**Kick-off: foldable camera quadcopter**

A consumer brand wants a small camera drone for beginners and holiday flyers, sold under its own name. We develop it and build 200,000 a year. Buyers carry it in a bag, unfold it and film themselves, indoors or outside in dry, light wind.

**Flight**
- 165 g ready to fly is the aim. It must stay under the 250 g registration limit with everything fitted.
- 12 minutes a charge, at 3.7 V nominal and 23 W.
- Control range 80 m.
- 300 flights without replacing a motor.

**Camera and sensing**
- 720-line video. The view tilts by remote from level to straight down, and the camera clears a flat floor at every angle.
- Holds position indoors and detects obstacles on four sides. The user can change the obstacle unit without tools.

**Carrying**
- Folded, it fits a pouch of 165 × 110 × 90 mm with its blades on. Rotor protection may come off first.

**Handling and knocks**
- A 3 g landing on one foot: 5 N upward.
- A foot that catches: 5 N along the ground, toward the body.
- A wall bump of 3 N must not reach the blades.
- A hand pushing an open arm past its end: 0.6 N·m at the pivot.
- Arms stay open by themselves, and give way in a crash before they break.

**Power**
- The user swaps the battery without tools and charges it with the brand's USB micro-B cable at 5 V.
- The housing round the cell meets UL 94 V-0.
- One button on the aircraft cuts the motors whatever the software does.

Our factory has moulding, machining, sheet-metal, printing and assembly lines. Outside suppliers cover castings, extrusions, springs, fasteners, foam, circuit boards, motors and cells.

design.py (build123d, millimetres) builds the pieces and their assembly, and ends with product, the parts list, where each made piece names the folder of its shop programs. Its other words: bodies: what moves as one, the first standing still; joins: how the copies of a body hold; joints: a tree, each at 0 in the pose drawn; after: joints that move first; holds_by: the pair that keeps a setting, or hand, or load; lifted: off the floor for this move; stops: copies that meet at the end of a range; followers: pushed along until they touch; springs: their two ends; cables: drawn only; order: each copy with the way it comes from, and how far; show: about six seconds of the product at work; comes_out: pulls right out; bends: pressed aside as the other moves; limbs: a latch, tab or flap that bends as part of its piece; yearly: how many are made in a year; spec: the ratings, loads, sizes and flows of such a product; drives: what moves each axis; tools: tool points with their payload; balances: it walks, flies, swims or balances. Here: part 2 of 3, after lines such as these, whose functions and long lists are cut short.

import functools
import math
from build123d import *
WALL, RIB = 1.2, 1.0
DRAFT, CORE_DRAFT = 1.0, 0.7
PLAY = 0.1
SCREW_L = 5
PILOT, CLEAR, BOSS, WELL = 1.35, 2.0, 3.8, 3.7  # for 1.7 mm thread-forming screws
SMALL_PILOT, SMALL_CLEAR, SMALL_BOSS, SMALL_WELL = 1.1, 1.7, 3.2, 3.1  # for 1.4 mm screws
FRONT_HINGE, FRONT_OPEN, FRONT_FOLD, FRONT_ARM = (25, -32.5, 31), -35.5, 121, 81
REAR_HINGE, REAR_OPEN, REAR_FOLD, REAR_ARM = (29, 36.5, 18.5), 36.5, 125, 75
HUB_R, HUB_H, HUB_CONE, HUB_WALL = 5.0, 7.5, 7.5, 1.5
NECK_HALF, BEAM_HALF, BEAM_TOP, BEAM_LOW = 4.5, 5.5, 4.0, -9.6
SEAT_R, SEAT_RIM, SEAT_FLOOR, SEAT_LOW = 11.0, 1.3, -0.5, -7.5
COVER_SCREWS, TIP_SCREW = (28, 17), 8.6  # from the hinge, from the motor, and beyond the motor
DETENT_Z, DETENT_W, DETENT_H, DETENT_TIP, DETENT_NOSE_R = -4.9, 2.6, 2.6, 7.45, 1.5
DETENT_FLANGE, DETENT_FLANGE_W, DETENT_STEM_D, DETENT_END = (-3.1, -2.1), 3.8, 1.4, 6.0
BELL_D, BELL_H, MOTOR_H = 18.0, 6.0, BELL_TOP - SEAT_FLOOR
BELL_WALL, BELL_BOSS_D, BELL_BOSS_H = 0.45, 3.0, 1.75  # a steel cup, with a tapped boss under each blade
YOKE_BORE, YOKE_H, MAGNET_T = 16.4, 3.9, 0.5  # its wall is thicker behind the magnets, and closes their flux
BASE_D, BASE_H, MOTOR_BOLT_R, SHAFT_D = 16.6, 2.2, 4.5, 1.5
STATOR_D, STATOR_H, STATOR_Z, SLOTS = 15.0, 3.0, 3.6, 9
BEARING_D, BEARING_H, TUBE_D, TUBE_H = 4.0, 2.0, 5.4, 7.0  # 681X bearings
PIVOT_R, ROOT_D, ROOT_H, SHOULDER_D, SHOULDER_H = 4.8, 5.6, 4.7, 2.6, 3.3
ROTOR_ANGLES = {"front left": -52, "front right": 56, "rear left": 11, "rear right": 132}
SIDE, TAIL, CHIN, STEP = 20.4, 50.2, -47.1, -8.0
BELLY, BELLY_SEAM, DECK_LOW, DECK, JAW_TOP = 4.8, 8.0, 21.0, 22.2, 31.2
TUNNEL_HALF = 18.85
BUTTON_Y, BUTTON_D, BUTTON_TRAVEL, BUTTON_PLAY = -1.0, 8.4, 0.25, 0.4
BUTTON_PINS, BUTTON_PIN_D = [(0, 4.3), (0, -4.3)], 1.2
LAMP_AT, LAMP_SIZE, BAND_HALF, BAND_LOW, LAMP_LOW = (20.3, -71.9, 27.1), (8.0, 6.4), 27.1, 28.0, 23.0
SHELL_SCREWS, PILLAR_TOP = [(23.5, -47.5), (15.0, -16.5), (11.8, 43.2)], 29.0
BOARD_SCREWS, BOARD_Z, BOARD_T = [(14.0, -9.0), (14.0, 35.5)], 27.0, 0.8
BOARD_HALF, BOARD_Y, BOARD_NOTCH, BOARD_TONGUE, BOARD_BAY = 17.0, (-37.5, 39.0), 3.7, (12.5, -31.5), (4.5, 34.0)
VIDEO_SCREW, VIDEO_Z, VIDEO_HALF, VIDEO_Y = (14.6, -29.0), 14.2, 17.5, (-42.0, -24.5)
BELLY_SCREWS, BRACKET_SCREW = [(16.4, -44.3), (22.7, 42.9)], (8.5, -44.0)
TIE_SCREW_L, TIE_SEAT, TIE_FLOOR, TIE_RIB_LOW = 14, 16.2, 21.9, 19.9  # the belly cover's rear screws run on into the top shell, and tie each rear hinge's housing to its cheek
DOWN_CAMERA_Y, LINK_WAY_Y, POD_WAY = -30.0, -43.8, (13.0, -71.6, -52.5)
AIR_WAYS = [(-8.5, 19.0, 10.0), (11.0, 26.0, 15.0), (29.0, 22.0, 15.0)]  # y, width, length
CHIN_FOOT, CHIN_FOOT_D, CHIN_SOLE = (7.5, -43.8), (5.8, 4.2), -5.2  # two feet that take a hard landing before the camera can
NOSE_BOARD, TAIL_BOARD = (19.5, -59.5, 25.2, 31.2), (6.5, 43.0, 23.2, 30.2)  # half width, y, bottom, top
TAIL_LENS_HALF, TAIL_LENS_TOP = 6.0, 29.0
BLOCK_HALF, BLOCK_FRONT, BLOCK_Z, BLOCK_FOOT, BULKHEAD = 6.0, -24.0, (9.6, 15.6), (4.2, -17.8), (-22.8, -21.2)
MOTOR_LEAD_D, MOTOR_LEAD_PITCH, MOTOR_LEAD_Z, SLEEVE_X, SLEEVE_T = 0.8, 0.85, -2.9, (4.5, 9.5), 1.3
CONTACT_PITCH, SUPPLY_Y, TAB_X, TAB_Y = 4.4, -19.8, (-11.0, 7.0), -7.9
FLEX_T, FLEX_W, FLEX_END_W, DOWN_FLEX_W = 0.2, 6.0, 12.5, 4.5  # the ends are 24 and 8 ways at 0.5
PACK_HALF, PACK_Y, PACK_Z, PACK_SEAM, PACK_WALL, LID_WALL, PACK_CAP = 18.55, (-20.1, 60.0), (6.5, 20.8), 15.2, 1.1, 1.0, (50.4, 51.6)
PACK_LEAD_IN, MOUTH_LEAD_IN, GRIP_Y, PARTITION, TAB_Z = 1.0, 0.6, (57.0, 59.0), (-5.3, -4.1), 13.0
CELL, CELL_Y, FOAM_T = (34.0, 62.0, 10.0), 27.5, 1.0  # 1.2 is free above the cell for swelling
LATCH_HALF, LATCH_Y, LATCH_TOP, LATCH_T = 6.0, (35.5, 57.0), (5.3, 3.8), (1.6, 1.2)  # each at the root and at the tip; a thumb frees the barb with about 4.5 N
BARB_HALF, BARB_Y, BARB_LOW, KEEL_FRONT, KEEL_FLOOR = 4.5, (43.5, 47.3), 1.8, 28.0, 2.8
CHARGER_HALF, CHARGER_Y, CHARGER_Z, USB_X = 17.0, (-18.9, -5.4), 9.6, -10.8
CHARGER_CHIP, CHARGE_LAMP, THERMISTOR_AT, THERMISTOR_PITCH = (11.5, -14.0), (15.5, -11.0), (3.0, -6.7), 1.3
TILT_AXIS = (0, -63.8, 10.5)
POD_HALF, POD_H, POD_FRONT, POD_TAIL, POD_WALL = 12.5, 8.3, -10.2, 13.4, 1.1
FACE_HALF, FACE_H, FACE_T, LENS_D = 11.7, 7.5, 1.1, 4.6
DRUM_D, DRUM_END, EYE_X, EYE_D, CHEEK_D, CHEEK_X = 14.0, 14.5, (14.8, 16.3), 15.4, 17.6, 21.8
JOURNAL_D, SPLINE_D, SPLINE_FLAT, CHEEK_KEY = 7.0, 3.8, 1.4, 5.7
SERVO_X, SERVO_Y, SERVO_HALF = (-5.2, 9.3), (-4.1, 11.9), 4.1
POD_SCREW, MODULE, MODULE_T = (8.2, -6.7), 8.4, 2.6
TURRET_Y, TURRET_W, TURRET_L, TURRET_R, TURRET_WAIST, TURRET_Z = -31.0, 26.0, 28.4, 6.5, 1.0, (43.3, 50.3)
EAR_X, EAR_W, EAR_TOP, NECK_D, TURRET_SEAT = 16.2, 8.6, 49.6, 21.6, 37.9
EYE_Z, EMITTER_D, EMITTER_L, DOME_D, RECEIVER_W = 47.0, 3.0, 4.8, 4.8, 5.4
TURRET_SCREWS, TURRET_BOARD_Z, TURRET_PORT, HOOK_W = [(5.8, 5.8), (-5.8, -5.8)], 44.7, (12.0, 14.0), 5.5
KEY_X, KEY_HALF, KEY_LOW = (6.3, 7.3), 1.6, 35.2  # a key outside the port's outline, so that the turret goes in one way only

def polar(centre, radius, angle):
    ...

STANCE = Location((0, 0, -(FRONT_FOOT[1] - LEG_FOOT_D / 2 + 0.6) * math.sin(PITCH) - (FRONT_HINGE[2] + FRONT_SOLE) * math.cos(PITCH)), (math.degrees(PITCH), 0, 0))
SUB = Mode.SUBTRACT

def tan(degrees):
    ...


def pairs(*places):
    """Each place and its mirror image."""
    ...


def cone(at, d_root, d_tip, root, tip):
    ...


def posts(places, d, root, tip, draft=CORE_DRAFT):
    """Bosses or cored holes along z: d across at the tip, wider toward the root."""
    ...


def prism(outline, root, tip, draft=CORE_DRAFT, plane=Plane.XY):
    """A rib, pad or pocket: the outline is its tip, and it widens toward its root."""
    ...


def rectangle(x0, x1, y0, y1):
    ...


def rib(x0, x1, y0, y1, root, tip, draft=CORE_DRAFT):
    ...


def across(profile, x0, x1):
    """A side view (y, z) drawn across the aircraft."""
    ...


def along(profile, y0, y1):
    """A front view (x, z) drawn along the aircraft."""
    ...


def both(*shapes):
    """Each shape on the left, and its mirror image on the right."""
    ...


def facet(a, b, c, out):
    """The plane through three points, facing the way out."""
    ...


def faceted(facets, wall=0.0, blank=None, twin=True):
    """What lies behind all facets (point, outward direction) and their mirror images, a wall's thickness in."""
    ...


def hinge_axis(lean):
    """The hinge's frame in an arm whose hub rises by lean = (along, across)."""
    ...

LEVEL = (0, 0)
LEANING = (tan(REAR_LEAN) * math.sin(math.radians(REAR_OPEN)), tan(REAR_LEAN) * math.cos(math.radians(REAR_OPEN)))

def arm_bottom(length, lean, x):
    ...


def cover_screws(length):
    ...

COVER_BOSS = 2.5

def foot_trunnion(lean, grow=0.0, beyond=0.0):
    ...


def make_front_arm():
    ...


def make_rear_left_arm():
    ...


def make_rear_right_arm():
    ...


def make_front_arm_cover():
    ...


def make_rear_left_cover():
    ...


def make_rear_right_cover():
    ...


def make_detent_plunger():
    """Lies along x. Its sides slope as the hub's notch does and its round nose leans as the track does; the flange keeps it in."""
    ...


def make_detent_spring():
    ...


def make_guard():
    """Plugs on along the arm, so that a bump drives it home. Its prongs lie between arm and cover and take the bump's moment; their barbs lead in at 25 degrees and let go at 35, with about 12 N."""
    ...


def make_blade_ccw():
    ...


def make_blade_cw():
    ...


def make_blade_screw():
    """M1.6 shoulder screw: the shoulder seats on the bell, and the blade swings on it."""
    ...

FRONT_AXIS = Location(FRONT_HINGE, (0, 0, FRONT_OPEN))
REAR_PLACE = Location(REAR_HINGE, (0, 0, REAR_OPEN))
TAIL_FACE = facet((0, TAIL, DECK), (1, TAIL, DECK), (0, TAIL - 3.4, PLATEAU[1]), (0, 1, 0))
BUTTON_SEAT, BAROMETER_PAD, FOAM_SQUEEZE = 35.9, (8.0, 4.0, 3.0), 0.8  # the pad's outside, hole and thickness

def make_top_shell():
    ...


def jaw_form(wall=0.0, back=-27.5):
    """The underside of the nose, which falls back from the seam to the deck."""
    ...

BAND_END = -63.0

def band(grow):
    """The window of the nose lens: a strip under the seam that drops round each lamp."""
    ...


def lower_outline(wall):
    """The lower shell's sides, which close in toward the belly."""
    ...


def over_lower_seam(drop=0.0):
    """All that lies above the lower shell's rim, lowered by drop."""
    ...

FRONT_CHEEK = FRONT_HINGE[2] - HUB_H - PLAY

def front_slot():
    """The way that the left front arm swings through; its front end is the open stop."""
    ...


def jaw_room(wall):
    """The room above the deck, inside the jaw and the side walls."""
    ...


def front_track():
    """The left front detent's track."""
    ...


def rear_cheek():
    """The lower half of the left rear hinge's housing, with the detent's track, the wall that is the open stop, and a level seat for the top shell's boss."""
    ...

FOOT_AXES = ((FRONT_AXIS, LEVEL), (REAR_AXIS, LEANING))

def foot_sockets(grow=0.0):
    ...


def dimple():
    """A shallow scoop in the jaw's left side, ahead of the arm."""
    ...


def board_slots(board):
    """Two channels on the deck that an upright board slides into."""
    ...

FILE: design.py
def make_lower_shell():
    belly_front, belly_rear = BELLY_SCREWS
    with BuildPart() as part:
        add(lower_outline(0))
        add(jaw_form() & rib(-40, 40, -90, 0, DECK_LOW, 50, 0))
        add([over_lower_seam(), jaw_room(WALL), band(0), *both(dimple())], mode=SUB)
        # battery tunnel and chin, open below
        add(rib(-TUNNEL_HALF, TUNNEL_HALF, CHIN - 2, TAIL + 2, BELLY_SEAM - 1, DECK_LOW, 0.6), mode=SUB)
        add(prism(rectangle(-TUNNEL_HALF + 0.4, TUNNEL_HALF - 0.4, 0, DECK_LOW - 0.4), -TAIL - 0.1, MOUTH_LEAD_IN + 0.4 - TAIL, 45, Plane.XZ), mode=SUB)
        # front hinges: cheek, slot, detent track, folded stop
        add([cone(at, 12.4, 12.0, FRONT_CHEEK, DECK_LOW) for at in pairs(FRONT_HINGE)])
        add(both(front_slot()), mode=SUB)
        add(both(front_track()))
        folded = [(FRONT_AXIS * Location((0, 0, 0), (0, 0, FRONT_FOLD)) * Location((x, NECK_HALF + 0.02, 0))).position for x in (7, 9.8)]
        add(both(prism([(SIDE - 0.6, folded[0].Y), (folded[0].X, folded[0].Y), (folded[1].X, folded[1].Y), (SIDE - 0.6, folded[1].Y)], JAW_TOP - 0.4, DECK - 0.6, 0.6)))
        add(both(rear_cheek()))
        add(both(*[axis * foot_trunnion(lean, 2 * (PLAY + RIB), PLAY) & axis * rib(-9, 9, -9, 9, -HUB_H - 1.5, -20, 0) for axis, lean in FOOT_AXES]))
        add(foot_sockets(), mode=SUB)
        # above the deck: lips for the top shell, pillars, the boards' bosses and slots, a post under the power switch
        add(both(rib(SIDE - 2.2, SIDE - 1.25, STEP + 2, 15, DECK - 0.2, DECK + 1.2)))
        add(posts(pairs(*SHELL_SCREWS), WELL + 2.1, DECK - 0.2, PILLAR_TOP))
        add(posts(pairs(*SHELL_SCREWS), WELL, DECK_LOW, PILLAR_TOP - WALL), mode=SUB)
        add(posts(pairs(*SHELL_SCREWS), CLEAR, DECK, PILLAR_TOP, 0), mode=SUB)
        add(posts(pairs(*BOARD_SCREWS), BOSS, DECK - 0.2, BOARD_Z) + posts([(0, BUTTON_Y)], 2.4, DECK - 0.2, BOARD_Z))
        add(posts(pairs(*BOARD_SCREWS), PILOT, BOARD_Z, DECK - 0.1, 0.5), mode=SUB)
        add(posts(pairs(BRACKET_SCREW), BOSS, DECK - 0.2, DECK_LOW + 5.8))
        add(posts(pairs(BRACKET_SCREW), PILOT, DECK_LOW, DECK_LOW + 4.7, 0.5), mode=SUB)
        add([*board_slots(NOSE_BOARD), *board_slots(TAIL_BOARD)])
        add(posts(pairs(LENS_PEG), 1.6, DECK - 0.2, LAMP_LOW + 1.8))
        # below the deck: bosses for the video board and belly cover
        add(posts(pairs(VIDEO_SCREW), BOSS, DECK_LOW + 0.2, VIDEO_Z + BOARD_T))
        add(posts(pairs(VIDEO_SCREW), PILOT, VIDEO_Z + BOARD_T, DECK_LOW, 0.5), mode=SUB)
        add(posts(pairs(belly_front), BOSS, DECK_LOW + 0.2, BELLY_SEAM))
        add(both(rib(belly_front[0], TUNNEL_HALF + 0.6, belly_front[1] - 1.7, belly_front[1] + 1.7, DECK_LOW + 0.2, BELLY_SEAM + 0.4)))
        add(posts(pairs(belly_front), PILOT, BELLY_SEAM, DECK_LOW - 2, 0.5), mode=SUB)
        add(posts(pairs(belly_rear), BOSS + 0.2, 11.5, BELLY_SEAM))
        add(posts(pairs(belly_rear), CLEAR, BELLY_SEAM, TIE_SEAT, 0.5), mode=SUB)
        # ways through the deck: the pod's tail, the contact block, the video board's cable, cooling air
        with BuildSketch(Plane.XY.offset(DECK_LOW - 0.5)):
            with Locations((0, (POD_WAY[1] + POD_WAY[2]) / 2)):
                RectangleRounded(2 * POD_WAY[0], POD_WAY[2] - POD_WAY[1], 1.5)
            with Locations((0, BLOCK_FRONT - 0.3)):
                RectangleRounded(2 * BLOCK_HALF + 0.6, BLADE_TIP - BLOCK_FRONT + 0.6, 0.5, align=(Align.CENTER, Align.MIN))
            for y, *size in AIR_WAYS:
                with Locations((0, y)):
                    RectangleRounded(*size, 3)
            with Locations((0, LINK_WAY_Y)):
                RectangleRounded(9, 5.5, 1.2)
        extrude(amount=2.2, mode=SUB)
        # the bulkhead, whose two edges run in the contact block's grooves and take the pack's push and pull
        add(both(rib(BLOCK_HALF - 0.75, TUNNEL_HALF + 0.5, BULKHEAD[0] + 0.2, BULKHEAD[1] - 0.2, DECK - 0.2, BELLY_SEAM + 0.4, 0.6)))
    return part.part


LENS_PEG, BLADE_TIP = (16.0, -66.6), PACK_Y[0] + 4.6


def make_nose_lens():
    """A clear band under the nose's edge with a domed lamp at each side; its flange sits behind the jaw."""
    with BuildPart() as part:
        add(jaw_form(-0.05) & band(-PLAY))
        add(jaw_form(WALL + PLAY) & band(0.7))
        add([jaw_form(WALL + PLAY + RIB + 0.1), across([(BAND_END, JAW_TOP - 0.02), (-85, JAW_TOP - 0.26), (-85, 40), (BAND_END, 40)], -40, 40)], mode=SUB)
        # each lamp: an oval bezel that faces forward and outward, and a dome inside it
        face = Plane(LAMP_AT, x_dir=(1, 1.1, 0), z_dir=(1.1, -1, -0.22))
        ovals = lambda less, ends: Solid.make_loft([Plane.XZ.offset(-y) * Location((LAMP_AT[0], LAMP_AT[2])) * Wire.make_ellipse(LAMP_SIZE[0] / 2 - less + grow, LAMP_SIZE[1] / 2 - less + grow) for y, grow in ends], ruled=True)
        add(both(ovals(0, ((-82, -0.2), (-63, 0.2))).split(face, Keep.BOTTOM).solid().cut(jaw_form(WALL))))
        add(both(ovals(0.8, ((-82, 0.2), (-62, -0.2))).split(face.offset(-0.5), Keep.TOP).solid()), mode=SUB)
        add(both(Solid.make_sphere(3.2, face.offset(-2.9), 42)))
    return part.part


def make_tail_lens():
    """A red window in the tail, glued by its flange."""
    def layer(outer, inner):
        return faceted([TAIL_FACE], outer).cut(faceted([TAIL_FACE], inner))
    with BuildPart() as part:
        add(layer(0, WALL + 0.2) & rib(-TAIL_LENS_HALF + 0.05, TAIL_LENS_HALF - 0.05, 40, 55, DECK + 0.1, TAIL_LENS_TOP - 0.05, 0))
        add(layer(WALL, WALL + RIB) & rib(-TAIL_LENS_HALF - 1.5, TAIL_LENS_HALF + 1.5, 40, 55, DECK + 0.1, TAIL_LENS_TOP + 0.9, 0))
    return part.part


SWITCH_H, PLUNGER_H, BUTTON_FLANGE = 1.6, 0.5, BUTTON_SEAT - BUTTON_PLAY


def make_button():
    """Stands on the switch, flush with the roof. Its flange keeps it in, with play, so that the shell never holds the switch down.
    Two pins in the main board keep it upright while the top shell is lowered over it."""
    stem = BOARD_Z + BOARD_T + SWITCH_H + PLUNGER_H
    with BuildPart() as part:
        with BuildSketch(Plane.XZ):
            Polygon((0, stem), (1.2, stem), (1.3, BUTTON_SEAT + 0.4), (3.0, BUTTON_SEAT + 0.4), (3.1, BUTTON_FLANGE - 1), (BUTTON_D / 2 + 1, BUTTON_FLANGE - 1), (BUTTON_D / 2 + 1, BUTTON_FLANGE),
                    (BUTTON_D / 2, BUTTON_FLANGE), (BUTTON_D / 2 - 0.03, 37.3), (BUTTON_D / 2 - 0.3, 37.6), (0, 37.6), align=None)
        revolve(axis=Axis.Z)
        add(posts(BUTTON_PINS, BUTTON_PIN_D, BUTTON_FLANGE - 0.8, BOARD_Z - 1, 0.6))
    return part.part


def belly_form(wall):
    return faceted([facet((SIDE - 0.25, 0, BELLY_SEAM), (SIDE - 0.25, 1, BELLY_SEAM), (SIDE - 1.4, 0, BELLY), (1, 0, -1)), ((0, 0, BELLY), (0, 0, -1))], wall,
                   rib(-30, 30, CHIN - 5 * bool(wall), TAIL + 5 * bool(wall), 0, BELLY_SEAM + 5 * bool(wall), 0))


def keel(wall):
    """The channel under the tail that the pack's latch runs in; with a wall, the room in it."""
    low = KEEL_FLOOR - WALL
    return faceted([((LATCH_HALF + 0.4 + WALL, 0, low), (1, 0, -tan(3))), ((0, 0, low), (0, 0, -1)), facet((0, KEEL_FRONT, BELLY), (1, KEEL_FRONT, BELLY), (0, KEEL_FRONT + 4, low), (0, -1, -1))], wall,
                   rib(-30, 30, 0, TAIL + 5 * bool(wall), 0, BELLY + (WALL + 0.3 if wall else 0.5), 0))


def chin_feet(wall):
    return [cone(at, CHIN_FOOT_D[0] - 2 * wall, CHIN_FOOT_D[1] - 2 * wall, BELLY + (WALL + 0.3 if wall else 0.5), CHIN_SOLE + wall) for at in pairs(CHIN_FOOT)]


def make_belly_cover():
    """Floor of the battery tunnel and the chin, with vents, two feet and the downward camera."""
    front, rear = BELLY_SCREWS
    with BuildPart() as part:
        add([belly_form(0), keel(0), *chin_feet(0)])
        fillet(part.edges().group_by(Axis.Z)[0], 0.6)
        add([belly_form(WALL), keel(WALL), *chin_feet(RIB)], mode=SUB)
        # the mouth's lead-in, rails for the pack with a ramp at their ends, and the camera's pocket
        floor, rail = BELLY + WALL, PACK_Z[0] - 0.05
        add(across([(TAIL - 2, floor), (TAIL, floor - MOUTH_LEAD_IN), (TAIL, floor)], -PACK_HALF, PACK_HALF), mode=SUB)
        add(both(across([(-19, floor), (-19, rail), (TAIL - 4, rail), (TAIL - 2, floor)], 10, 10 + RIB)))
        with BuildSketch(Plane.XY.offset(BELLY + 1)):
            with Locations((0, DOWN_CAMERA_Y)):
                Rectangle(MODULE + 2.2, MODULE + 2.2)
                Rectangle(MODULE + 0.2, MODULE + 0.2, mode=SUB)
        extrude(amount=2)
        # screw bosses and ears
        add([p & belly_form(0) for p in posts(pairs(front), WELL + 1.8, BELLY + 0.6, BELLY_SEAM)])
        add(posts(pairs(front), WELL - 0.2, BELLY, BELLY_SEAM - WALL), mode=SUB)
        with BuildSketch(Plane.XY.offset(BELLY_SEAM)):
            with Locations([(s * (rear[0] - 0.6), rear[1]) for s in (1, -1)]):
                RectangleRounded(5.8, 4.6, 1.5)
        extrude(amount=-WALL)
        with BuildSketch(Plane.XY.offset(BELLY - 1)):
            with Locations(pairs(*BELLY_SCREWS)):
                Circle(CLEAR / 2)
            with Locations(pairs(*SHELL_SCREWS[1:])):
                Circle(WELL / 2)
            with Locations((0, DOWN_CAMERA_Y)):
                Circle(LENS_D / 2 + 0.15)
            with Locations(pairs((9.8, DOWN_CAMERA_Y))):
                with GridLocations(2.6, 0, 3, 1):
                    SlotOverall(15, 1.4, rotation=90)
            with Locations((0, -3), (0, 17)):
                with GridLocations(2.8, 0, 6, 1):
                    SlotOverall(17, 1.4, rotation=90)
            with Locations(pairs((14.6, -3), (14.6, 17))):
                with GridLocations(2.8, 0, 2, 1):
                    SlotOverall(17, 1.4, rotation=90)
        extrude(amount=BELLY_SEAM - BELLY + 1, mode=SUB)
        add(rib(-BARB_HALF - 0.5, BARB_HALF + 0.5, BARB_Y[0] - 0.5, BARB_Y[1] + 0.3, 0, KEEL_FLOOR + 0.5, 0), mode=SUB)
    return part.part


# ---------------------------------------------------------------- battery pack

def pack_form(rim, floor, wall=0.0):
    """One half of the case, from its rim to its floor, with a nose that leads in; with a wall, the room in it."""
    up = math.copysign(1, rim - floor)
    side, front, rear, lean = PACK_HALF - 0.1, PACK_Y[0] + 0.1, PACK_Y[1] - 0.1, -up * tan(0.6)
    walls = [((side, 0, floor), (1, 0, lean)), ((0, front, floor), (0, -1, lean)), ((0, rear, floor), (0, 1, lean)), ((0, 0, floor), (0, 0, -up))]
    chamfers = [((side - PACK_LEAD_IN, 0, floor), (1, 0, -up)), ((0, front + PACK_LEAD_IN, floor), (0, -1, -up)), ((0, rear - PACK_LEAD_IN, floor), (0, 1, -up)),
                ((side - PACK_LEAD_IN, front, floor), (1, -1, 2 * lean))]
    return faceted(walls + chamfers, wall, rib(-30, 30, -30, 70, rim + up * bool(wall), floor - up, 0))


def pack_half(rim, floor, wall):
    """With its part of the flange that closes the tunnel, vents for the charger, and its part of the wall between charger and cell."""
    up = math.copysign(1, rim - floor)
    flange = rib(-SIDE + 0.3, SIDE - 0.3, PACK_CAP[0] + 0.1, PACK_CAP[1] - 0.1, rim, BELLY if up > 0 else DECK, 0.6)
    if up > 0:
        flange = flange.cut(rib(-LATCH_HALF - 1.5, LATCH_HALF + 1.5, *PACK_Y, BELLY - 1, floor, 0))
    vents = [rib(x - 0.6, x + 0.6, CHARGER_CHIP[1] - 3.5, CHARGER_CHIP[1] + 4.5, floor - up, floor + 2 * up, 0) for x in (CHARGER_CHIP[0] + 2.4 * k - 1.2 for k in (-1, 0, 1, 2))]
    partition = rib(-PACK_HALF + 0.9, PACK_HALF - 0.9, PARTITION[0] + 0.05, PARTITION[1] - 0.05, floor + up * 0.8, TAB_Z - 0.6 if up > 0 else rim, 0.6)
    return pack_form(rim, floor).fuse(flange).cut(pack_form(rim, floor, wall), *vents).fuse(partition)


CHARGER_POSTS, CHARGER_RESTS, PEG_D = pairs((15.2, CHARGER_Y[1] - 1.9)), pairs((15.6, CHARGER_Y[0] + 1.7)), 1.5
SOCKET_HALF, SOCKET_Y = 5.0, (PACK_Y[0] + 0.2, PACK_Y[0] + 6.4)


def tray_notches():
    """Openings for the blade socket and the USB socket."""
    return [rib(x - half, x + half, PACK_Y[0] - 2, PACK_Y[0] + 1.6, PACK_SEAM + 1, CHARGER_Z + BOARD_T - low) for x, half, low in ((0, SOCKET_HALF + 0.2, 0.2), (USB_X, 4.2, 0.4))]


def latch_height(y, below=0):
    """The top of the latch's tongue at any y; with below = 1, its underside."""
    f = (y - LATCH_Y[0]) / (LATCH_Y[1] - LATCH_Y[0])
    return sum(share * (top - below * t) for share, top, t in zip((1 - f, f), LATCH_TOP, LATCH_T))


def make_battery_tray():
    (root, tip), floor = LATCH_Y, PACK_Z[0] + PACK_WALL
    with BuildPart() as part:
        add(pack_half(PACK_SEAM, PACK_Z[0], PACK_WALL))
        add(tray_notches(), mode=SUB)
        # latch: a tongue under the closed floor, which is also its stop, with a barb whose ramp leads in and a ribbed thumb pad
        under = [(y, latch_height(y, 1)) for y in (root - 2, tip)]
        add(across([(root - 6, PACK_Z[0]), *under, (tip, LATCH_TOP[1]), (root, LATCH_TOP[0]), (root, PACK_Z[0] - 0.25), (PACK_Y[1] - PACK_LEAD_IN - 0.3, PACK_Z[0])], -LATCH_HALF, LATCH_HALF))
        add(across([(BARB_Y[0], latch_height(BARB_Y[0], 1)), (BARB_Y[1] - 0.8, BARB_LOW), (BARB_Y[1], BARB_LOW), (BARB_Y[1], latch_height(BARB_Y[1], 0.5))], -BARB_HALF, BARB_HALF))
        add([rib(-BARB_HALF, BARB_HALF, y - 0.4, y + 0.4, latch_height(y, 0.5), latch_height(y, 1) - 0.6) for y in (tip - 0.6 - 2 * k for k in range(3))])
        # posts under the charger board, and two pegs through it that take the plugs' push and pull
        add(posts(CHARGER_POSTS, 2.4, floor, CHARGER_Z) + posts(CHARGER_RESTS, 1.8, floor, CHARGER_Z))
        add(posts(CHARGER_POSTS, PEG_D - 0.05, CHARGER_Z, CHARGER_Z + BOARD_T - PLAY))
    return part.part


def make_battery_lid():
    roof_z = PACK_Z[1] - LID_WALL
    with BuildPart() as part:
        add(pack_half(PACK_SEAM, PACK_Z[1], LID_WALL))
        # tongues that locate it in the tray, and posts that hold the board down
        add(both(rib(PACK_HALF - 2.2, PACK_HALF - PACK_WALL - PLAY, -16, -10, roof_z + 0.2, PACK_SEAM - 1.2, 0.6), rib(PACK_HALF - 1.5, PACK_HALF - 0.7, -16, -10, roof_z + 0.2, PACK_SEAM, 0.6)))
        add(posts(CHARGER_POSTS, 2.4, roof_z + 0.2, CHARGER_Z + BOARD_T))
        add(posts([CHARGE_LAMP], 1.5, roof_z - 1, PACK_Z[1] + 1, 0), mode=SUB)
        # finger ledges at the sides, which also straddle the tray, and one on top
        add(both(rib(PACK_HALF - 0.6, PACK_HALF + 1.3, *GRIP_Y, PACK_SEAM, roof_z - 1), rib(PACK_HALF + 0.1, PACK_HALF + 1.3, *GRIP_Y, PACK_SEAM, PACK_SEAM - 3)))
        add(rib(-10, 10, GRIP_Y[0], GRIP_Y[0] + WALL, PACK_Z[1] - 0.2, DECK))
    return part.part


CELL_PAD, CELL_PAD_R = (28.0, 52.0), 2.0


def make_cell_pad():
    with BuildPart() as part:
        with BuildSketch():
            RectangleRounded(*CELL_PAD, CELL_PAD_R)
        extrude(amount=FOAM_T)
    return part.part


def make_barometer_foam():
    """An open-cell ring that is stuck to the board round the sensor, so that no adhesive comes near its port."""
    return ring(BAROMETER_PAD[0], BAROMETER_PAD[1], 0, BAROMETER_PAD[2])


# ---------------------------------------------------------------- camera

def on_axis(d_root, d_tip, root, tip, at=(0, 0)):
    """A round about the tilt axis, or about a line beside it at (y, z)."""
    return Location(Plane.YZ) * cone(at, d_root, d_tip, root, tip)


@functools.cache
def pod_form(wall=0.0):
    """The upper half of the pod, running on below its seam."""
    lean = tan(CORE_DRAFT)
    form = faceted([((POD_HALF, 0, 0), (1, 0, lean)), ((0, POD_FRONT, 0), (0, -1, lean)), ((0, POD_TAIL, 0), (0, 1, lean)), ((0, 0, POD_H), (0, 0, 1)),
                    facet((0, 4, POD_H), (1, 4, POD_H), (0, POD_TAIL, 5.4), (0, 0, 1))], wall, rib(-30, 30, -30, 30, -2, 30, 0))
    form = form.fillet(2.4 - wall, [e for e in form.edges() if abs(e.center().X) > 8 and min(v.Z for v in e.vertices()) > 2])
    form = faceted([facet((FACE_HALF, POD_FRONT, 0), (POD_HALF, POD_FRONT + 3, 0), (FACE_HALF - 0.1, POD_FRONT, 8), (1, 0, 0)), facet((0, POD_FRONT, FACE_H), (1, POD_FRONT, FACE_H), (0, POD_FRONT + 3, POD_H), (0, 0, 1))], wall, form)
    drums = faceted([((DRUM_END, 0, 0), (1, 0, lean))], wall, on_axis(DRUM_D - 2 * wall, DRUM_D - 2 * wall, -20, 20)) & rib(-30, 30, -30, 30, -2, 30, 0)
    return form.fuse(drums)


def pod_half():
    """What both halves share: the shell, the journals' bores, the lens hole and the ribs round camera and servo."""
    inside = pod_form(POD_WALL / 2)
    with BuildPart() as part:
        add(pod_form())
        add(pod_form(POD_WALL), mode=SUB)
        ribs = [rib(SERVO_X[0] - 0.15 - WALL, SERVO_X[0] - 0.15, -3, 9, 9, 1.5), rib(SERVO_X[1] + 0.15, POD_HALF, 4.5, 10, 9, 1.5)]
        ribs += [rib(x, x + RIB, SERVO_Y[0], SERVO_Y[1], 9, SERVO_HALF + 0.05) for x in (SERVO_X[0] - 0.3, 5.5)]
        ribs += both(rib(MODULE / 2 + 0.15, MODULE / 2 + 0.15 + RIB, POD_FRONT + 0.5, SERVO_Y[0] - 0.2, 9, 1.5)) + [rib(-RIB / 2, RIB / 2, POD_FRONT + 0.5, SERVO_Y[0] - 1.5, 9, MODULE / 2 + 0.05)]
        add([r & inside for r in ribs])
        add([p & inside for p in posts(pairs(POD_SCREW), SMALL_BOSS, 9, 0)])
        add([rib(-30, 30, -30, 30, -5, 0, 0), on_axis(JOURNAL_D + 2 * PLAY, JOURNAL_D + 2 * PLAY, -16, 16) & rib(-20, 20, -5, 5, -5, 5, 0).cut(rib(-11, 11, -6, 6, -6, 6, 0))], mode=SUB)
        with BuildSketch(Plane.XZ.offset(-POD_FRONT + 1)):
            Circle(LENS_D / 2 + PLAY)
        extrude(amount=-2.3, mode=SUB)
    return part.part


CABLE_SLOT, SLOT_FRONT, FLEX_RUN = (-10.4, -6.8), -1.6, -5.2


def make_pod_top():
    with BuildPart() as part:
        add(pod_half())
        add(posts(pairs(POD_SCREW), SMALL_PILOT, 0, 5.5, 0.5), mode=SUB)
        add(posts(pairs(POD_SCREW), SMALL_BOSS - 0.9, 0, 0.6, 0), mode=SUB)
        add(rib(*CABLE_SLOT, POD_TAIL - 2, POD_TAIL + 1, -1, 1.6), mode=SUB)
    return part.part


POD_SCREW_SEAT = -1.2


def pod_slots(grow=0.0):
    """The servo's wires and the camera's flex each have a slot that is open to the seam."""
    return [rib(x0 - grow, x1 + grow, SLOT_FRONT - grow, POD_TAIL + 1, 1, -9) for x0, x1 in (CABLE_SLOT, (-FLEX_W / 2 - 0.4, FLEX_W / 2 + 0.4))]


def make_pod_bottom():
    with BuildPart() as part:
        add(pod_half().mirror(Plane.XY))
        add([p & pod_form(POD_WALL / 2).mirror(Plane.XY) for p in posts(pairs(POD_SCREW), SMALL_WELL + 1.8, -9, -0.1)])
        add(posts(pairs(POD_SCREW), SMALL_BOSS - 1.0, -0.2, 0.5, 0))
        add(posts(pairs(POD_SCREW), SMALL_WELL, -9, POD_SCREW_SEAT), mode=SUB)
        add(posts(pairs(POD_SCREW), SMALL_CLEAR - 0.2, -2, 1, 0), mode=SUB)
        add(pod_slots(), mode=SUB)
        # the flex is glued to a rib, and lies flat under the servo
        add(rib(-MODULE / 2 - 0.5, MODULE / 2 + 1.8, SLOT_FRONT - 0.3 - RIB, SLOT_FRONT - 0.3, -POD_H + 0.5, FLEX_RUN - FLEX_T / 2))
    return part.part

def make_faceplate():
    """Lies on z = 0 and faces up: a raised rim, and a ring round the lens."""
    with BuildPart() as part:
        with BuildSketch():
            RectangleRounded(2 * FACE_HALF, 2 * FACE_H, 2.6)
        extrude(amount=FACE_T + 0.3, taper=3)
        with BuildSketch(Plane.XY.offset(FACE_T)):
            RectangleRounded(2 * FACE_HALF - 2.2, 2 * FACE_H - 2.2, 1.6)
            Circle(LENS_D / 2 + 1, mode=SUB)
        extrude(amount=1, mode=SUB)
        Hole(LENS_D / 2 + PLAY, 3)
    return part.part


BRACKET_PLATE, EAR_T = (CHIN - 1.25, CHIN - 0.05), 1.2
BRACKET_WINDOW = (-12.5, FLEX_END_W / 2 + 1, 7.0, 14.5)  # passes the flex's stiffened end lying flat, and the servo's plug beside it


def make_camera_bracket():
    """Closes the chin and holds the pod between two eyes, whose backs bear on the deck; drawn in place."""
    y, z = TILT_AXIS[1:]
    with BuildPart() as part:
        half = [(SIDE - 0.05, DECK_LOW - 0.02), (SIDE - 0.3, BELLY_SEAM), (SIDE - 1.4, BELLY), (EYE_X[1] + 0.3, z - EYE_D / 2 - 0.4), (EYE_X[0] - 0.6, z - EYE_D / 2 - 0.4), (EYE_X[0] - 3, BELLY)]
        add(along(half + [(-x, h) for x, h in half[::-1]], *BRACKET_PLATE))
        with BuildSketch(Plane.YZ.offset(EYE_X[0] - 1)) as side:
            with Locations((y, z)):
                Circle(EYE_D / 2)
            Polygon((y, z - EYE_D / 2), (BRACKET_PLATE[0], z - EYE_D / 2 - 0.25), (BRACKET_PLATE[0], DECK_LOW - 0.02), (y + CHEEK_D / 2 - 2, DECK_LOW - 0.11), (y, z + EYE_D / 2), align=None)
        eye = extrude(side.sketch, amount=4, mode=Mode.PRIVATE).solid()
        eye = faceted([((EYE_X[1], y + CHEEK_D / 2, 0), (1, -tan(0.6), 0)), ((EYE_X[0], y, 0), (-1, -tan(0.6), 0))], 0, eye, False)
        add(both(eye))
        add([on_axis(JOURNAL_D + PLAY, JOURNAL_D + PLAY, -20, 20, (y, z)), on_axis(2.1, 2.1, -20, 20, (y + CHEEK_KEY, z))], mode=SUB)
        # ears under the deck, and the window for the pod's cables
        for x, ear in pairs(BRACKET_SCREW):
            add(prism(rectangle(x - 2.8, x + 2.8, DECK_LOW - EAR_T + 0.05, DECK_LOW - 0.09), -BRACKET_PLATE[1] + 0.2, -ear - 2.2, 0.6, Plane.XZ))
            add(prism([(x - CLEAR / 2, ear - 1), (x + CLEAR / 2, ear - 1), (x + CLEAR / 2 + 0.05, ear + 3), (x - CLEAR / 2 - 0.05, ear + 3)], 18, 22, 0), mode=SUB)
        add(along(rectangle(*BRACKET_WINDOW), CHIN - 2, CHIN + 1), mode=SUB)
    return part.part


def make_cheek_cap():
    """The round cheek, along z from the eye outward; its journal carries the pod, and its socket takes the servo's output."""
    high, reach = CHEEK_X - EYE_X[1], SERVO_X[1] + 0.9 - EYE_X[1]
    with BuildPart() as part:
        add(cone((0, 0), CHEEK_D, CHEEK_D - 0.2, 0, high))
        chamfer(part.edges().sort_by(Axis.Z)[-1], 0.8)
        add(posts([(0, 0)], CHEEK_D - 2 * WALL - 1.6, 0, high - WALL, DRAFT), mode=SUB)
        add(posts([(0, 0)], JOURNAL_D - 0.12, high - 1, reach, 0.5))
        add(rib(JOURNAL_D / 2 - 0.5, CHEEK_D / 2 - 1.2, -1, 1, high - 1, 0))
        add(posts([(CHEEK_KEY, 0)], 1.9, 0.2, -1.4, 0.5))
        with BuildSketch(Plane.XY.offset(reach)):
            Circle(SPLINE_D / 2 + 0.06)
            with Locations((SPLINE_FLAT + 0.06, 0)):
                Rectangle(2, 5, align=(Align.MIN, Align.CENTER), mode=SUB)
        extrude(amount=high - WALL - reach - 0.5, taper=0.5, mode=SUB)
    return part.part


# ---------------------------------------------------------------- turret, from its own axis

@functools.cache
def turret_form(wall=0.0):
    """A rounded square with a slight waist, and an ear at each side."""
    low = TURRET_Z[0] - bool(wall)
    with BuildPart() as part:
        with BuildSketch(Plane.XY.offset(low)):
            RectangleRounded(TURRET_W - 2 * wall, TURRET_L - 2 * wall, TURRET_R - wall)
        extrude(amount=TURRET_Z[1] - wall - low, taper=DRAFT)
        add(posts(pairs((TURRET_W / 2 - TURRET_WAIST + WAIST_R, 0)), 2 * (WAIST_R + wall), TURRET_Z[1] + 1, low - 1, DRAFT), mode=SUB)
        with BuildSketch(Plane.XY.offset(low)):
            RectangleRounded(2 * (EAR_X - wall), EAR_W - 2 * wall, 2.4 - wall)
        extrude(amount=EAR_TOP - wall - low, taper=DRAFT)
    return part.part.solid()


TURRET_WALL, SHROUD_T, WAIST_R = 1.05, 1.1, 20
SHROUD_HALF, RECEIVER_ROOM = {0: 3.0, 90: 1.75}, RECEIVER_W / 2 + 0.3  # half the room in the ears' shrouds, in the other two, and in the receiver's
WINDOWS = [(0, EAR_X), (90, TURRET_L / 2), (180, EAR_X), (270, TURRET_L / 2)]


def turret_window(angle, reach):
    return Location((0, 0, EYE_Z), (0, 0, angle)) * on_axis(EMITTER_D + 0.1, EMITTER_D + 0.4, reach - 1.8, reach + 12)


def shroud_room(angle, reach):
    """The room in an emitter's shroud: from, to, and half its width."""
    return emitter_seat(reach) - 0.7, reach + 1, SHROUD_HALF[angle % 180]


def emitter_seat(reach):
    """How far from the axis an emitter's back stands, so that its tip lies just behind its window."""
    return reach - TURRET_WALL - 0.3 - EMITTER_L


def make_turret_cap():
    with BuildPart() as part:
        add(turret_form())
        chamfer(part.faces().sort_by(Axis.Z)[-1].edges(), 0.3)
        add(turret_form(TURRET_WALL), mode=SUB)
        add(posts(TURRET_SCREWS, SMALL_BOSS, TURRET_Z[1] - 0.8, TURRET_BOARD_Z + BOARD_T))
        add(posts(TURRET_SCREWS, SMALL_PILOT, TURRET_BOARD_Z + BOARD_T, TURRET_Z[1] - TURRET_WALL, 0.5), mode=SUB)
        # a shroud round each emitter and one round the receiver, all down to the board, keep stray light from the receiver
        roof_z, board_z = TURRET_Z[1] - 0.8, TURRET_BOARD_Z + BOARD_T
        shroud = lambda x0, x1, y: rib(x0 - SHROUD_T, x1 + SHROUD_T, -y - SHROUD_T, y + SHROUD_T, roof_z, board_z).cut(rib(x0, x1, -y, y, board_z - 1, roof_z + 1))
        add([shroud(*shroud_room(angle, reach)).rotate(Axis.Z, angle) & turret_form(TURRET_WALL / 2) for angle, reach in WINDOWS])
        add(shroud(-RECEIVER_ROOM, RECEIVER_ROOM, RECEIVER_ROOM))
        add(posts([(0, 0)], DOME_D + 0.3, TURRET_Z[1] - 2, TURRET_Z[1] + 1, 0), mode=SUB)
        add([turret_window(*window) for window in WINDOWS], mode=SUB)
    return part.part


HOOK_Y, HOOK_CATCH, HOOK_BARB = TURRET_PORT[1] / 2 - PLAY, 36.3, 0.55


def make_turret_base():
    plate = TURRET_Z[0] + RIB
    with BuildPart() as part:
        add(turret_form(TURRET_WALL + PLAY) & rib(-30, 30, -30, 30, TURRET_Z[0], plate, 0))
        add(posts([(0, 0)], NECK_D - 0.2, TURRET_Z[0], TURRET_SEAT, DRAFT))
        add(posts([(0, 0)], NECK_D - 2.4, TURRET_SEAT, TURRET_Z[0]), mode=SUB)
        add(posts(TURRET_SCREWS, SMALL_BOSS + 0.4, plate, TURRET_BOARD_Z))
        # two hooks that snap into the top shell and let go at a firm pull, each under a window for the mould
        for s in (1, -1):
            profile = [(HOOK_Y - 1.4, TURRET_Z[0]), (HOOK_Y - 1.25, HOOK_CATCH - 2), (HOOK_Y - 0.2, HOOK_CATCH - 2), (HOOK_Y + HOOK_BARB, HOOK_CATCH - 0.8), (HOOK_Y + HOOK_BARB, HOOK_CATCH - HOOK_BARB),
                       (HOOK_Y, HOOK_CATCH), (HOOK_Y - 0.08, TURRET_Z[0])]
            add(across([(s * y, z) for y, z in profile], -5, 5) & rib(-HOOK_W / 2, HOOK_W / 2, -12, 12, TURRET_Z[0], 30, 0.6))
            add(rib(-HOOK_W / 2 - 0.4, HOOK_W / 2 + 0.4, s * (HOOK_Y - 0.08), s * (HOOK_Y + 1.3), TURRET_Z[0], plate + 1, 0), mode=SUB)
        # two unlike keys against turning
        add([rib(0.2 - TURRET_PORT[0] / 2, 1.2 - TURRET_PORT[0] / 2, -2.5, 2.5, TURRET_Z[0], HOOK_CATCH, 0.6), rib(*KEY_X, -KEY_HALF, KEY_HALF, TURRET_Z[0], KEY_LOW, 0.6)])
        with BuildSketch(Plane.XY.offset(TURRET_Z[0])):
            RectangleRounded(8.4, 8.4, 1)
            with Locations(TURRET_SCREWS):
                Circle(SMALL_CLEAR / 2)
        extrude(amount=2, mode=SUB)
    return part.part


# ---------------------------------------------------------------- circuit boards, bare

def board(outline, radius, holes=(), d=CLEAR, notches=(), pins=()):
    with BuildPart() as part:
        with BuildSketch() as sketch:
            Polygon(*outline, align=None)
            fillet(sketch.vertices(), radius)
            for x, y in notches:
                with Locations((x + math.copysign(BOARD_NOTCH, x), y)):
                    SlotOverall(4 * BOARD_NOTCH, 2 * BOARD_NOTCH, mode=SUB)
            for places, size in ((holes, d), (pins, PEG_D + PLAY)):
                for hole in places:
                    with Locations(hole):
                        Circle(size / 2, mode=SUB)
        extrude(amount=BOARD_T)
    return part.part


def make_main_board():
    """A tongue in front and a bay behind carry the plugs; the notches clear two pillars."""
    half = [(BOARD_TONGUE[0], BOARD_Y[0]), BOARD_TONGUE, (BOARD_HALF, BOARD_TONGUE[1]), (BOARD_HALF, BOARD_Y[1]), (BOARD_BAY[0], BOARD_Y[1]), BOARD_BAY]
    return board(half + [(-x, y) for x, y in half[::-1]], 1, pairs(*BOARD_SCREWS), notches=pairs(SHELL_SCREWS[1]), pins=[(x, BUTTON_Y + y) for x, y in BUTTON_PINS])


def make_video_board():
    return board(rectangle(-VIDEO_HALF, VIDEO_HALF, *VIDEO_Y), 1, pairs(VIDEO_SCREW))


def make_turret_board():
    """It reaches into the ears and up to the walls, and so is the floor of every shroud."""
    ear, end = EAR_X - TURRET_WALL - 0.3, TURRET_L / 2 - TURRET_WALL - 0.3
    quarter = [(ear, 2.6), (10.3, 2.6), (10.3, 9.5), (6.5, end)]
    half = [(x, -y) for x, y in quarter[::-1]] + quarter
    return board(half + [(-x, -y) for x, y in half], 1, TURRET_SCREWS, SMALL_CLEAR)


def make_charger_board():
    return board(rectangle(-CHARGER_HALF, CHARGER_HALF, *CHARGER_Y), 1, pins=CHARGER_POSTS)


def make_nose_lamp_board():
    return board(rectangle(-NOSE_BOARD[0], NOSE_BOARD[0], *NOSE_BOARD[2:]), 0.5)


def make_tail_lamp_board():
    return board(rectangle(-TAIL_BOARD[0], TAIL_BOARD[0], *TAIL_BOARD[2:]), 0.5)

# ---------------------------------------------------------------- bought parts

def pan_screw(d, length, head_d, head_h, tip_d, tip_l):
    with BuildPart() as part:
        with BuildSketch(Plane.XZ):
            Polygon((0, -length), (tip_d / 2, -length), (d / 2, tip_l - length), (d / 2, 0), (head_d / 2, 0), (head_d / 2, 0.55 * head_h), (0.34 * head_d, head_h), (0, head_h), align=None)
        revolve(axis=Axis.Z)
    return part.part


def make_shell_screw():
    return pan_screw(1.7, SCREW_L, 3.2, 1.4, 0.3, 1.35)


def make_tie_screw():
    return pan_screw(1.7, TIE_SCREW_L, 3.2, 1.4, 0.3, 1.35)


def make_small_screw():
    return pan_screw(1.4, SCREW_L, 2.7, 1.15, 0.3, 1.1)


def make_motor_screw():
    return pan_screw(1.6, 3, 3.2, 1.3, 1.2, 0.2)


MOTOR_BOLTS = [polar((0, 0), MOTOR_BOLT_R, a) for a in range(45, 360, 90)]


def make_motor_base():
    """Four M1.6 on a 9 mm circle, and the tube for the bearings."""
    with BuildPart() as part:
        add(posts([(0, 0)], BASE_D, 0, MOTOR_H - BELL_H - 0.3, 0))
        add(posts([(0, 0)], BASE_D - 1.6, BASE_H, 5, 0), mode=SUB)
        add(posts([(0, 0)], TUBE_D, 0, TUBE_H, 0))
        add([*posts([(0, 0)], BEARING_D, 0, BEARING_H, 0), *posts([(0, 0)], BEARING_D, TUBE_H, TUBE_H - BEARING_H, 0), *posts([(0, 0)], 3.2, 0, TUBE_H, 0)], mode=SUB)
        add([*posts(MOTOR_BOLTS, 1.6, 0, BASE_H, 0), rib(-9, -5.2, -1.7, 1.7, 0, BASE_H + 0.1, 0)], mode=SUB)
    return part.part


def make_motor_stator():
    with BuildPart() as part:
        with BuildSketch(Plane.XY.offset(STATOR_Z)) as lamination:
            Circle(STATOR_D / 2)
            Circle(STATOR_D / 2 - 0.7, mode=SUB)
            with PolarLocations(STATOR_D / 2, SLOTS, 180 / SLOTS):
                Rectangle(2, 1.1, mode=SUB)
            with PolarLocations(5.1, SLOTS):
                Rectangle(4, 1.2)
            Circle(TUBE_D / 2 + 0.8)
            Circle(TUBE_D / 2, mode=SUB)
        extrude(amount=STATOR_H)
    return part.part


def make_motor_winding():
    with BuildPart() as part:
        with BuildSketch(Plane.XY.offset(STATOR_Z - 0.7)):
            with PolarLocations(5.2, SLOTS):
                RectangleRounded(2.7, 2.5, 0.4)
        extrude(amount=STATOR_H + 1.4)
        with BuildSketch(Plane.XY.offset(STATOR_Z)):
            with PolarLocations(5.1, SLOTS):
                Rectangle(4, 1.2)
        extrude(amount=STATOR_H, mode=SUB)
        with BuildSketch(Plane.XY.offset(STATOR_Z - 1.1)):
            Circle(6.2)
            Circle(5.6, mode=SUB)
        extrude(amount=0.5)
    return part.part


def ring(outer, inner, low, high):
    with BuildPart() as part:
        with BuildSketch(Plane.XY.offset(low)):
            Circle(outer / 2)
            Circle(inner / 2, mode=SUB)
        extrude(amount=high - low)
    return part.part


def make_motor_bearing():
    return ring(BEARING_D, SHAFT_D + 0.02, 0, BEARING_H)


def make_motor_magnets():
    return ring(YOKE_BORE, YOKE_BORE - 2 * MAGNET_T, STATOR_Z - 0.1, STATOR_Z + STATOR_H + 0.2)


def make_motor_clip():
    return ring(2.6, SHAFT_D - 0.3, -0.35, -0.05)


RUN_OUT = 0.4  # the bell's holes are counterbored for the end of the screws' thread


def make_motor_bell():
    """The bell with its shaft, and two M1.6 for the blades."""
    with BuildPart() as part:
        add(posts([(0, 0)], BELL_D, MOTOR_H - BELL_H, MOTOR_H, 0))
        chamfer(part.edges().sort_by(Axis.Z)[-1], 0.3)
        add(posts([(0, 0)], YOKE_BORE, 0, MOTOR_H - BELL_WALL, 0), mode=SUB)
        add(posts([(0, 0)], BELL_D - 2 * BELL_WALL, MOTOR_H - BELL_H + YOKE_H, MOTOR_H - BELL_WALL, 0), mode=SUB)
        add(posts(pairs((PIVOT_R, 0)), BELL_BOSS_D, MOTOR_H, MOTOR_H - BELL_BOSS_H, 0))
        add([*posts([(0, 0)], 2.4, MOTOR_H, TUBE_H + 0.05, 0), *posts([(0, 0)], SHAFT_D, MOTOR_H - 1, -0.9, 0)])
        add([make_motor_clip().solid(), *posts(pairs((PIVOT_R, 0)), 1.6, MOTOR_H, MOTOR_H - BELL_BOSS_H, 0), *posts(pairs((PIVOT_R, 0)), 1.7, MOTOR_H, MOTOR_H - RUN_OUT, 0)], mode=SUB)
    return part.part


def make_lead_sleeve():
    """Shrunk on a motor's three leads where they enter the hub."""
    with BuildPart() as part:
        with BuildSketch(Plane.YZ.offset(SLEEVE_X[0])):
            with Locations((0, MOTOR_LEAD_Z)):
                SlotCenterToCenter(2 * MOTOR_LEAD_PITCH, SLEEVE_T)
                SlotCenterToCenter(2 * MOTOR_LEAD_PITCH, MOTOR_LEAD_D + 0.04, mode=SUB)
        extrude(amount=SLEEVE_X[1] - SLEEVE_X[0])
    return part.part


def make_servo_case():
    with BuildPart() as part:
        add(rib(*SERVO_X, *SERVO_Y, -SERVO_HALF, SERVO_HALF, 0))
        fillet(part.edges().filter_by(Axis.X), 0.6)
        add(on_axis(2.05, 2.05, SERVO_X[1] - 3, SERVO_X[1]), mode=SUB)
    return part.part


def make_servo_output():
    with BuildPart() as part:
        add([on_axis(2, 2, SERVO_X[1] - 2.9, SERVO_X[1] + 0.2), on_axis(SPLINE_D, SPLINE_D, SERVO_X[1] + 0.05, DRUM_END - 0.5)])
        add(rib(SERVO_X[1] + 0.6, 20, SPLINE_FLAT, 3, -3, 3, 0), mode=SUB)
    return part.part


def make_camera_module():
    """Sensor on z = 0, looking up."""
    with BuildPart() as part:
        with BuildSketch():
            RectangleRounded(MODULE, MODULE, 0.5)
        extrude(amount=MODULE_T)
        add([*posts([(0, 0)], 6.6, MODULE_T, MODULE_BARREL, 0), *posts([(0, 0)], LENS_D, MODULE_BARREL, MODULE_BARREL + 2.2, 0)])
        add(cone((0, 0), LENS_D - 1, 1.4, MODULE_BARREL + 2.2, MODULE_BARREL + 1.6), mode=SUB)
    return part.part


MODULE_BARREL = 4.7


def make_down_camera():
    with BuildPart() as part:
        with BuildSketch():
            RectangleRounded(MODULE, MODULE, 0.5)
        extrude(amount=MODULE_T)
        add(posts([(0, 0)], LENS_D, 0, -1.1, 0))
        add(cone((0, 0), LENS_D - 1, 1.4, -1.1, -0.6), mode=SUB)
    return part.part


def make_switch_body():
    with BuildPart() as part:
        Box(5.2, 5.2, SWITCH_H, align=(Align.CENTER, Align.CENTER, Align.MIN))
        add(posts([(0, 0)], 2.1, SWITCH_H, SWITCH_H - 0.6 - BUTTON_TRAVEL, 0), mode=SUB)
    return part.part


def make_switch_plunger():
    with BuildPart() as part:
        add(posts([(0, 0)], 2, SWITCH_H - 0.6, SWITCH_H + PLUNGER_H, 0))
    return part.part


def make_infrared_emitter():
    """Lies along x on the turret's board."""
    with BuildPart() as part:
        add(on_axis(EMITTER_D, EMITTER_D, 0, EMITTER_L))
        fillet(part.edges().filter_by(GeomType.CIRCLE).sort_by(Axis.X)[-1], 1.4)
        add(rib(-0.4, 1.2, -1.5, 1.5, -EMITTER_D / 2, -0.6, 0))
    return part.part


def make_infrared_receiver():
    with BuildPart() as part:
        Box(RECEIVER_W, RECEIVER_W, 3, align=(Align.CENTER, Align.CENTER, Align.MIN))
        add(posts([(0, 0)], DOME_D, 3, 6.6, 0))
        fillet(part.edges().sort_by(Axis.Z)[-1], 1.8)
    return part.part


CONTACT_Z = (11.2, 14.2)


def contact_blades(grow):
    return both(rib(CONTACT_PITCH / 2 - 0.4 - grow, CONTACT_PITCH / 2 + 0.4 + grow, BULKHEAD[1], BLADE_TIP + grow, CONTACT_Z[0] - 2 * grow, CONTACT_Z[1] + 2 * grow, 0))


def make_contact_block():
    """Two blades in a nylon block that hangs under the main board, grooved for the bulkhead; drawn in place."""
    with BuildPart() as part:
        add(rib(-BLOCK_HALF, BLOCK_HALF, BLOCK_FRONT, PACK_Y[0], *BLOCK_Z, 0))
        add(both(rib(BLOCK_HALF - 1, BLOCK_HALF + 1, BULKHEAD[0], BULKHEAD[1], 0, 20, 0)), mode=SUB)
        add([rib(-BLOCK_FOOT[0], BLOCK_FOOT[0], BULKHEAD[0], rear, low, BOARD_Z, 0) for rear, low in ((PACK_Y[0], BLOCK_Z[1]), (BLOCK_FOOT[1], BOARD_Z - 3))] + contact_blades(0))
    return part.part


def make_blade_socket():
    with BuildPart() as part:
        add(rib(-SOCKET_HALF, SOCKET_HALF, *SOCKET_Y, CHARGER_Z + BOARD_T, PACK_SEAM - 0.1, 0))
        add(contact_blades(0.03), mode=SUB)
    return part.part


def make_cell():
    with BuildPart() as part:
        Box(*CELL, align=(Align.CENTER, Align.CENTER, Align.MIN))
        fillet(part.edges().filter_by(Axis.Y), 2.5)
    return part.part


THERMISTOR_Z = (14.2, 17.8)


def make_thermistor():
    """A film sensor, stuck to the cell's front; drawn in place."""
    x, y = THERMISTOR_AT[0], CELL_Y - CELL[1] / 2
    with BuildPart() as part:
        add(rib(x - 1.85, x + 1.85, y - 0.5, y, *THERMISTOR_Z, 0))
    return part.part


# ---------------------------------------------------------------- places

def mirrored(place):
    """The right-hand twin of a left arm's place."""
    return Location((-place.position.X, place.position.Y, place.position.Z), (0, 0, 180 - place.orientation.Z))


ARMS = {  # place, length, lean, swing, the way it folds about its hinge
    "front left": (FRONT_AXIS, FRONT_ARM, LEVEL, FRONT_FOLD, 1), "front right": (mirrored(FRONT_AXIS), FRONT_ARM, LEVEL, FRONT_FOLD, -1),
    "rear left": (REAR_PLACE, REAR_ARM, LEANING, REAR_FOLD, -1), "rear right": (mirrored(REAR_PLACE), REAR_ARM, (LEANING[0], -LEANING[1]), REAR_FOLD, 1)}
HINGE = {name: place * hinge_axis(lean) for name, (place, _, lean, *_) in ARMS.items()}
SEATS = {name: place * Location((length, 0, 0)) for name, (place, length, *_) in ARMS.items()}
MOTORS = {name: seat * Location((0, 0, SEAT_FLOOR)) for name, seat in SEATS.items()}
BELLS = {name: Location(motor.position, (0, 0, ROTOR_ANGLES[name])) for name, motor in MOTORS.items()}
PIVOTS = {name: [bell * Location((0, 0, 0), (0, 0, turn)) * Location((PIVOT_R, 0, MOTOR_H)) for turn in (0, 180)] for name, bell in BELLS.items()}
CLOCKWISE, ANTICLOCKWISE = ("front left", "rear right"), ("front right", "rear left")
POD, TURRET = Location(TILT_AXIS), Location((0, TURRET_Y, 0))


def from_below(x, y, z):
    return Location((x, y, z), (180, 0, 0))


def upright(y):
    """A board standing across the aircraft, its parts facing forward from y."""
    return Location((0, y + BOARD_T, 0), (90, 0, 0))


SHELL_SCREW_PLACES = {
    "shells": [from_below(*at, PILLAR_TOP - WALL) for at in pairs(*SHELL_SCREWS)],
    "main board": [Location((*at, BOARD_Z + BOARD_T)) for at in pairs(*BOARD_SCREWS)],
    "bracket": [from_below(*at, DECK_LOW - EAR_T) for at in pairs(BRACKET_SCREW)],
    "video board": [from_below(*at, VIDEO_Z) for at in pairs(VIDEO_SCREW)],
    "belly": [from_below(*at, BELLY_SEAM - WALL) for at in pairs(BELLY_SCREWS[0])]}
TIE_SCREW_PLACES = [from_below(*at, BELLY_SEAM - WALL) for at in pairs(BELLY_SCREWS[1])]
SMALL_SCREW_PLACES = {
    **{name: [place * from_below(x, y, arm_bottom(length, lean, x) + COVER_BOSS - 1.1) for x, y in cover_screws(length)] + [place * from_below(length + TIP_SCREW, 0, SEAT_LOW)]
       for name, (place, length, lean, *_) in ARMS.items()},
    "pod": [POD * from_below(*at, POD_SCREW_SEAT) for at in pairs(POD_SCREW)],
    "turret": [TURRET * from_below(*at, TURRET_Z[0]) for at in TURRET_SCREWS]}

if __name__ == "__main__":
    front_arm, front_cover, guard, blade_cw, blade_ccw, blade_screw = make_front_arm(), make_front_arm_cover(), make_guard(), make_blade_cw(), make_blade_ccw(), make_blade_screw()
    base, stator, winding, bearing, magnets, clip, bell = make_motor_base(), make_motor_stator(), make_motor_winding(), make_motor_bearing(), make_motor_magnets(), make_motor_clip(), make_motor_bell()
    shell_screw, small_screw, motor_screw, cheek_cap, emitter, sleeve = make_shell_screw(), make_small_screw(), make_motor_screw(), make_cheek_cap(), make_infrared_emitter(), make_lead_sleeve()
    plunger, spring, tie_screw = make_detent_plunger(), make_detent_spring(), make_tie_screw()
    assembly = Compound(children=[
        STANCE * make_lower_shell(),  # Lower shell-1
        STANCE * make_top_shell(),  # Top shell-1
        STANCE * make_belly_cover(),  # Belly cover-1
        STANCE * make_nose_lens(),  # Nose lens-1
        STANCE * make_tail_lens(),  # Tail lens-1
        STANCE * Location((0, BUTTON_Y, 0)) * make_button(),  # Button-1
        *[STANCE * ARMS[name][0] * front_arm for name in ("front left", "front right")],  # Front arm
        *[STANCE * ARMS[name][0] * front_cover for name in ("front left", "front right")],  # Front arm cover
        STANCE * ARMS["rear left"][0] * make_rear_left_arm(),  # Rear left arm-1
        STANCE * ARMS["rear right"][0] * make_rear_right_arm(),  # Rear right arm-1
        STANCE * ARMS["rear left"][0] * make_rear_left_cover(),  # Rear left cover-1
        STANCE * ARMS["rear right"][0] * make_rear_right_cover(),  # Rear right cover-1
        *[STANCE * hinge * Location((0, 0, DETENT_Z)) * plunger for hinge in HINGE.values()],  # Detent plunger
        *[STANCE * hinge * Location((DETENT_FLANGE[1], 0, DETENT_Z), (0, 90, 0)) * spring for hinge in HINGE.values()],  # Detent spring
        *[STANCE * seat * guard for seat in SEATS.values()],  # Guard
        *[STANCE * motor * base for motor in MOTORS.values()],  # Motor base
        *[STANCE * motor * stator for motor in MOTORS.values()],  # Motor stator
        *[STANCE * motor * winding for motor in MOTORS.values()],  # Motor winding
        *[STANCE * motor * Location((0, 0, z)) * bearing for motor in MOTORS.values() for z in (0, TUBE_H - BEARING_H)],  # Motor bearing
        *[STANCE * place * bell for place in BELLS.values()],  # Motor bell
        *[STANCE * place * magnets for place in BELLS.values()],  # Motor magnets
        *[STANCE * place * clip for place in BELLS.values()],  # Motor clip
        *[STANCE * motor * from_below(*at, -WALL) * motor_screw for motor in MOTORS.values() for at in MOTOR_BOLTS],  # Motor screw
        *[STANCE * hinge * sleeve for hinge in HINGE.values()],  # Lead sleeve
        *[STANCE * pivot * blade_cw for name in CLOCKWISE for pivot in PIVOTS[name]],  # Blade CW
        *[STANCE * pivot * blade_ccw for name in ANTICLOCKWISE for pivot in PIVOTS[name]],  # Blade CCW
        *[STANCE * pivot * blade_screw for pivots in PIVOTS.values() for pivot in pivots],  # Blade screw
        STANCE * make_camera_bracket(),  # Camera bracket-1
        *[STANCE * POD * Location(Plane((s * EYE_X[1], 0, 0), x_dir=(0, 1, 0), z_dir=(s, 0, 0))) * cheek_cap for s in (1, -1)],  # Cheek cap
        STANCE * POD * make_pod_top(),  # Pod top-1
        STANCE * POD * make_pod_bottom(),  # Pod bottom-1
        STANCE * POD * Location((0, POD_FRONT, 0), (90, 0, 0)) * make_faceplate(),  # Faceplate-1
        STANCE * POD * Location((0, POD_FRONT + POD_WALL + 0.05 + MODULE_BARREL, 0), (90, 0, 0)) * make_camera_module(),  # Front camera-1
        STANCE * POD * make_servo_case(),  # Servo case-1
        STANCE * POD * make_servo_output(),  # Servo output-1
        STANCE * Location((0, DOWN_CAMERA_Y, BELLY + WALL)) * make_down_camera(),  # Downward camera-1
        STANCE * TURRET * make_turret_base(),  # Turret base-1
        STANCE * TURRET * make_turret_cap(),  # Turret cap-1
        STANCE * TURRET * Location((0, 0, TURRET_BOARD_Z)) * make_turret_board(),  # Turret board-1
        *[STANCE * TURRET * Location((0, 0, EYE_Z), (0, 0, angle)) * Location((emitter_seat(reach), 0, 0)) * emitter for angle, reach in WINDOWS],  # Infrared emitter
        STANCE * TURRET * Location((0, 0, TURRET_BOARD_Z + BOARD_T)) * make_infrared_receiver(),  # Infrared receiver-1
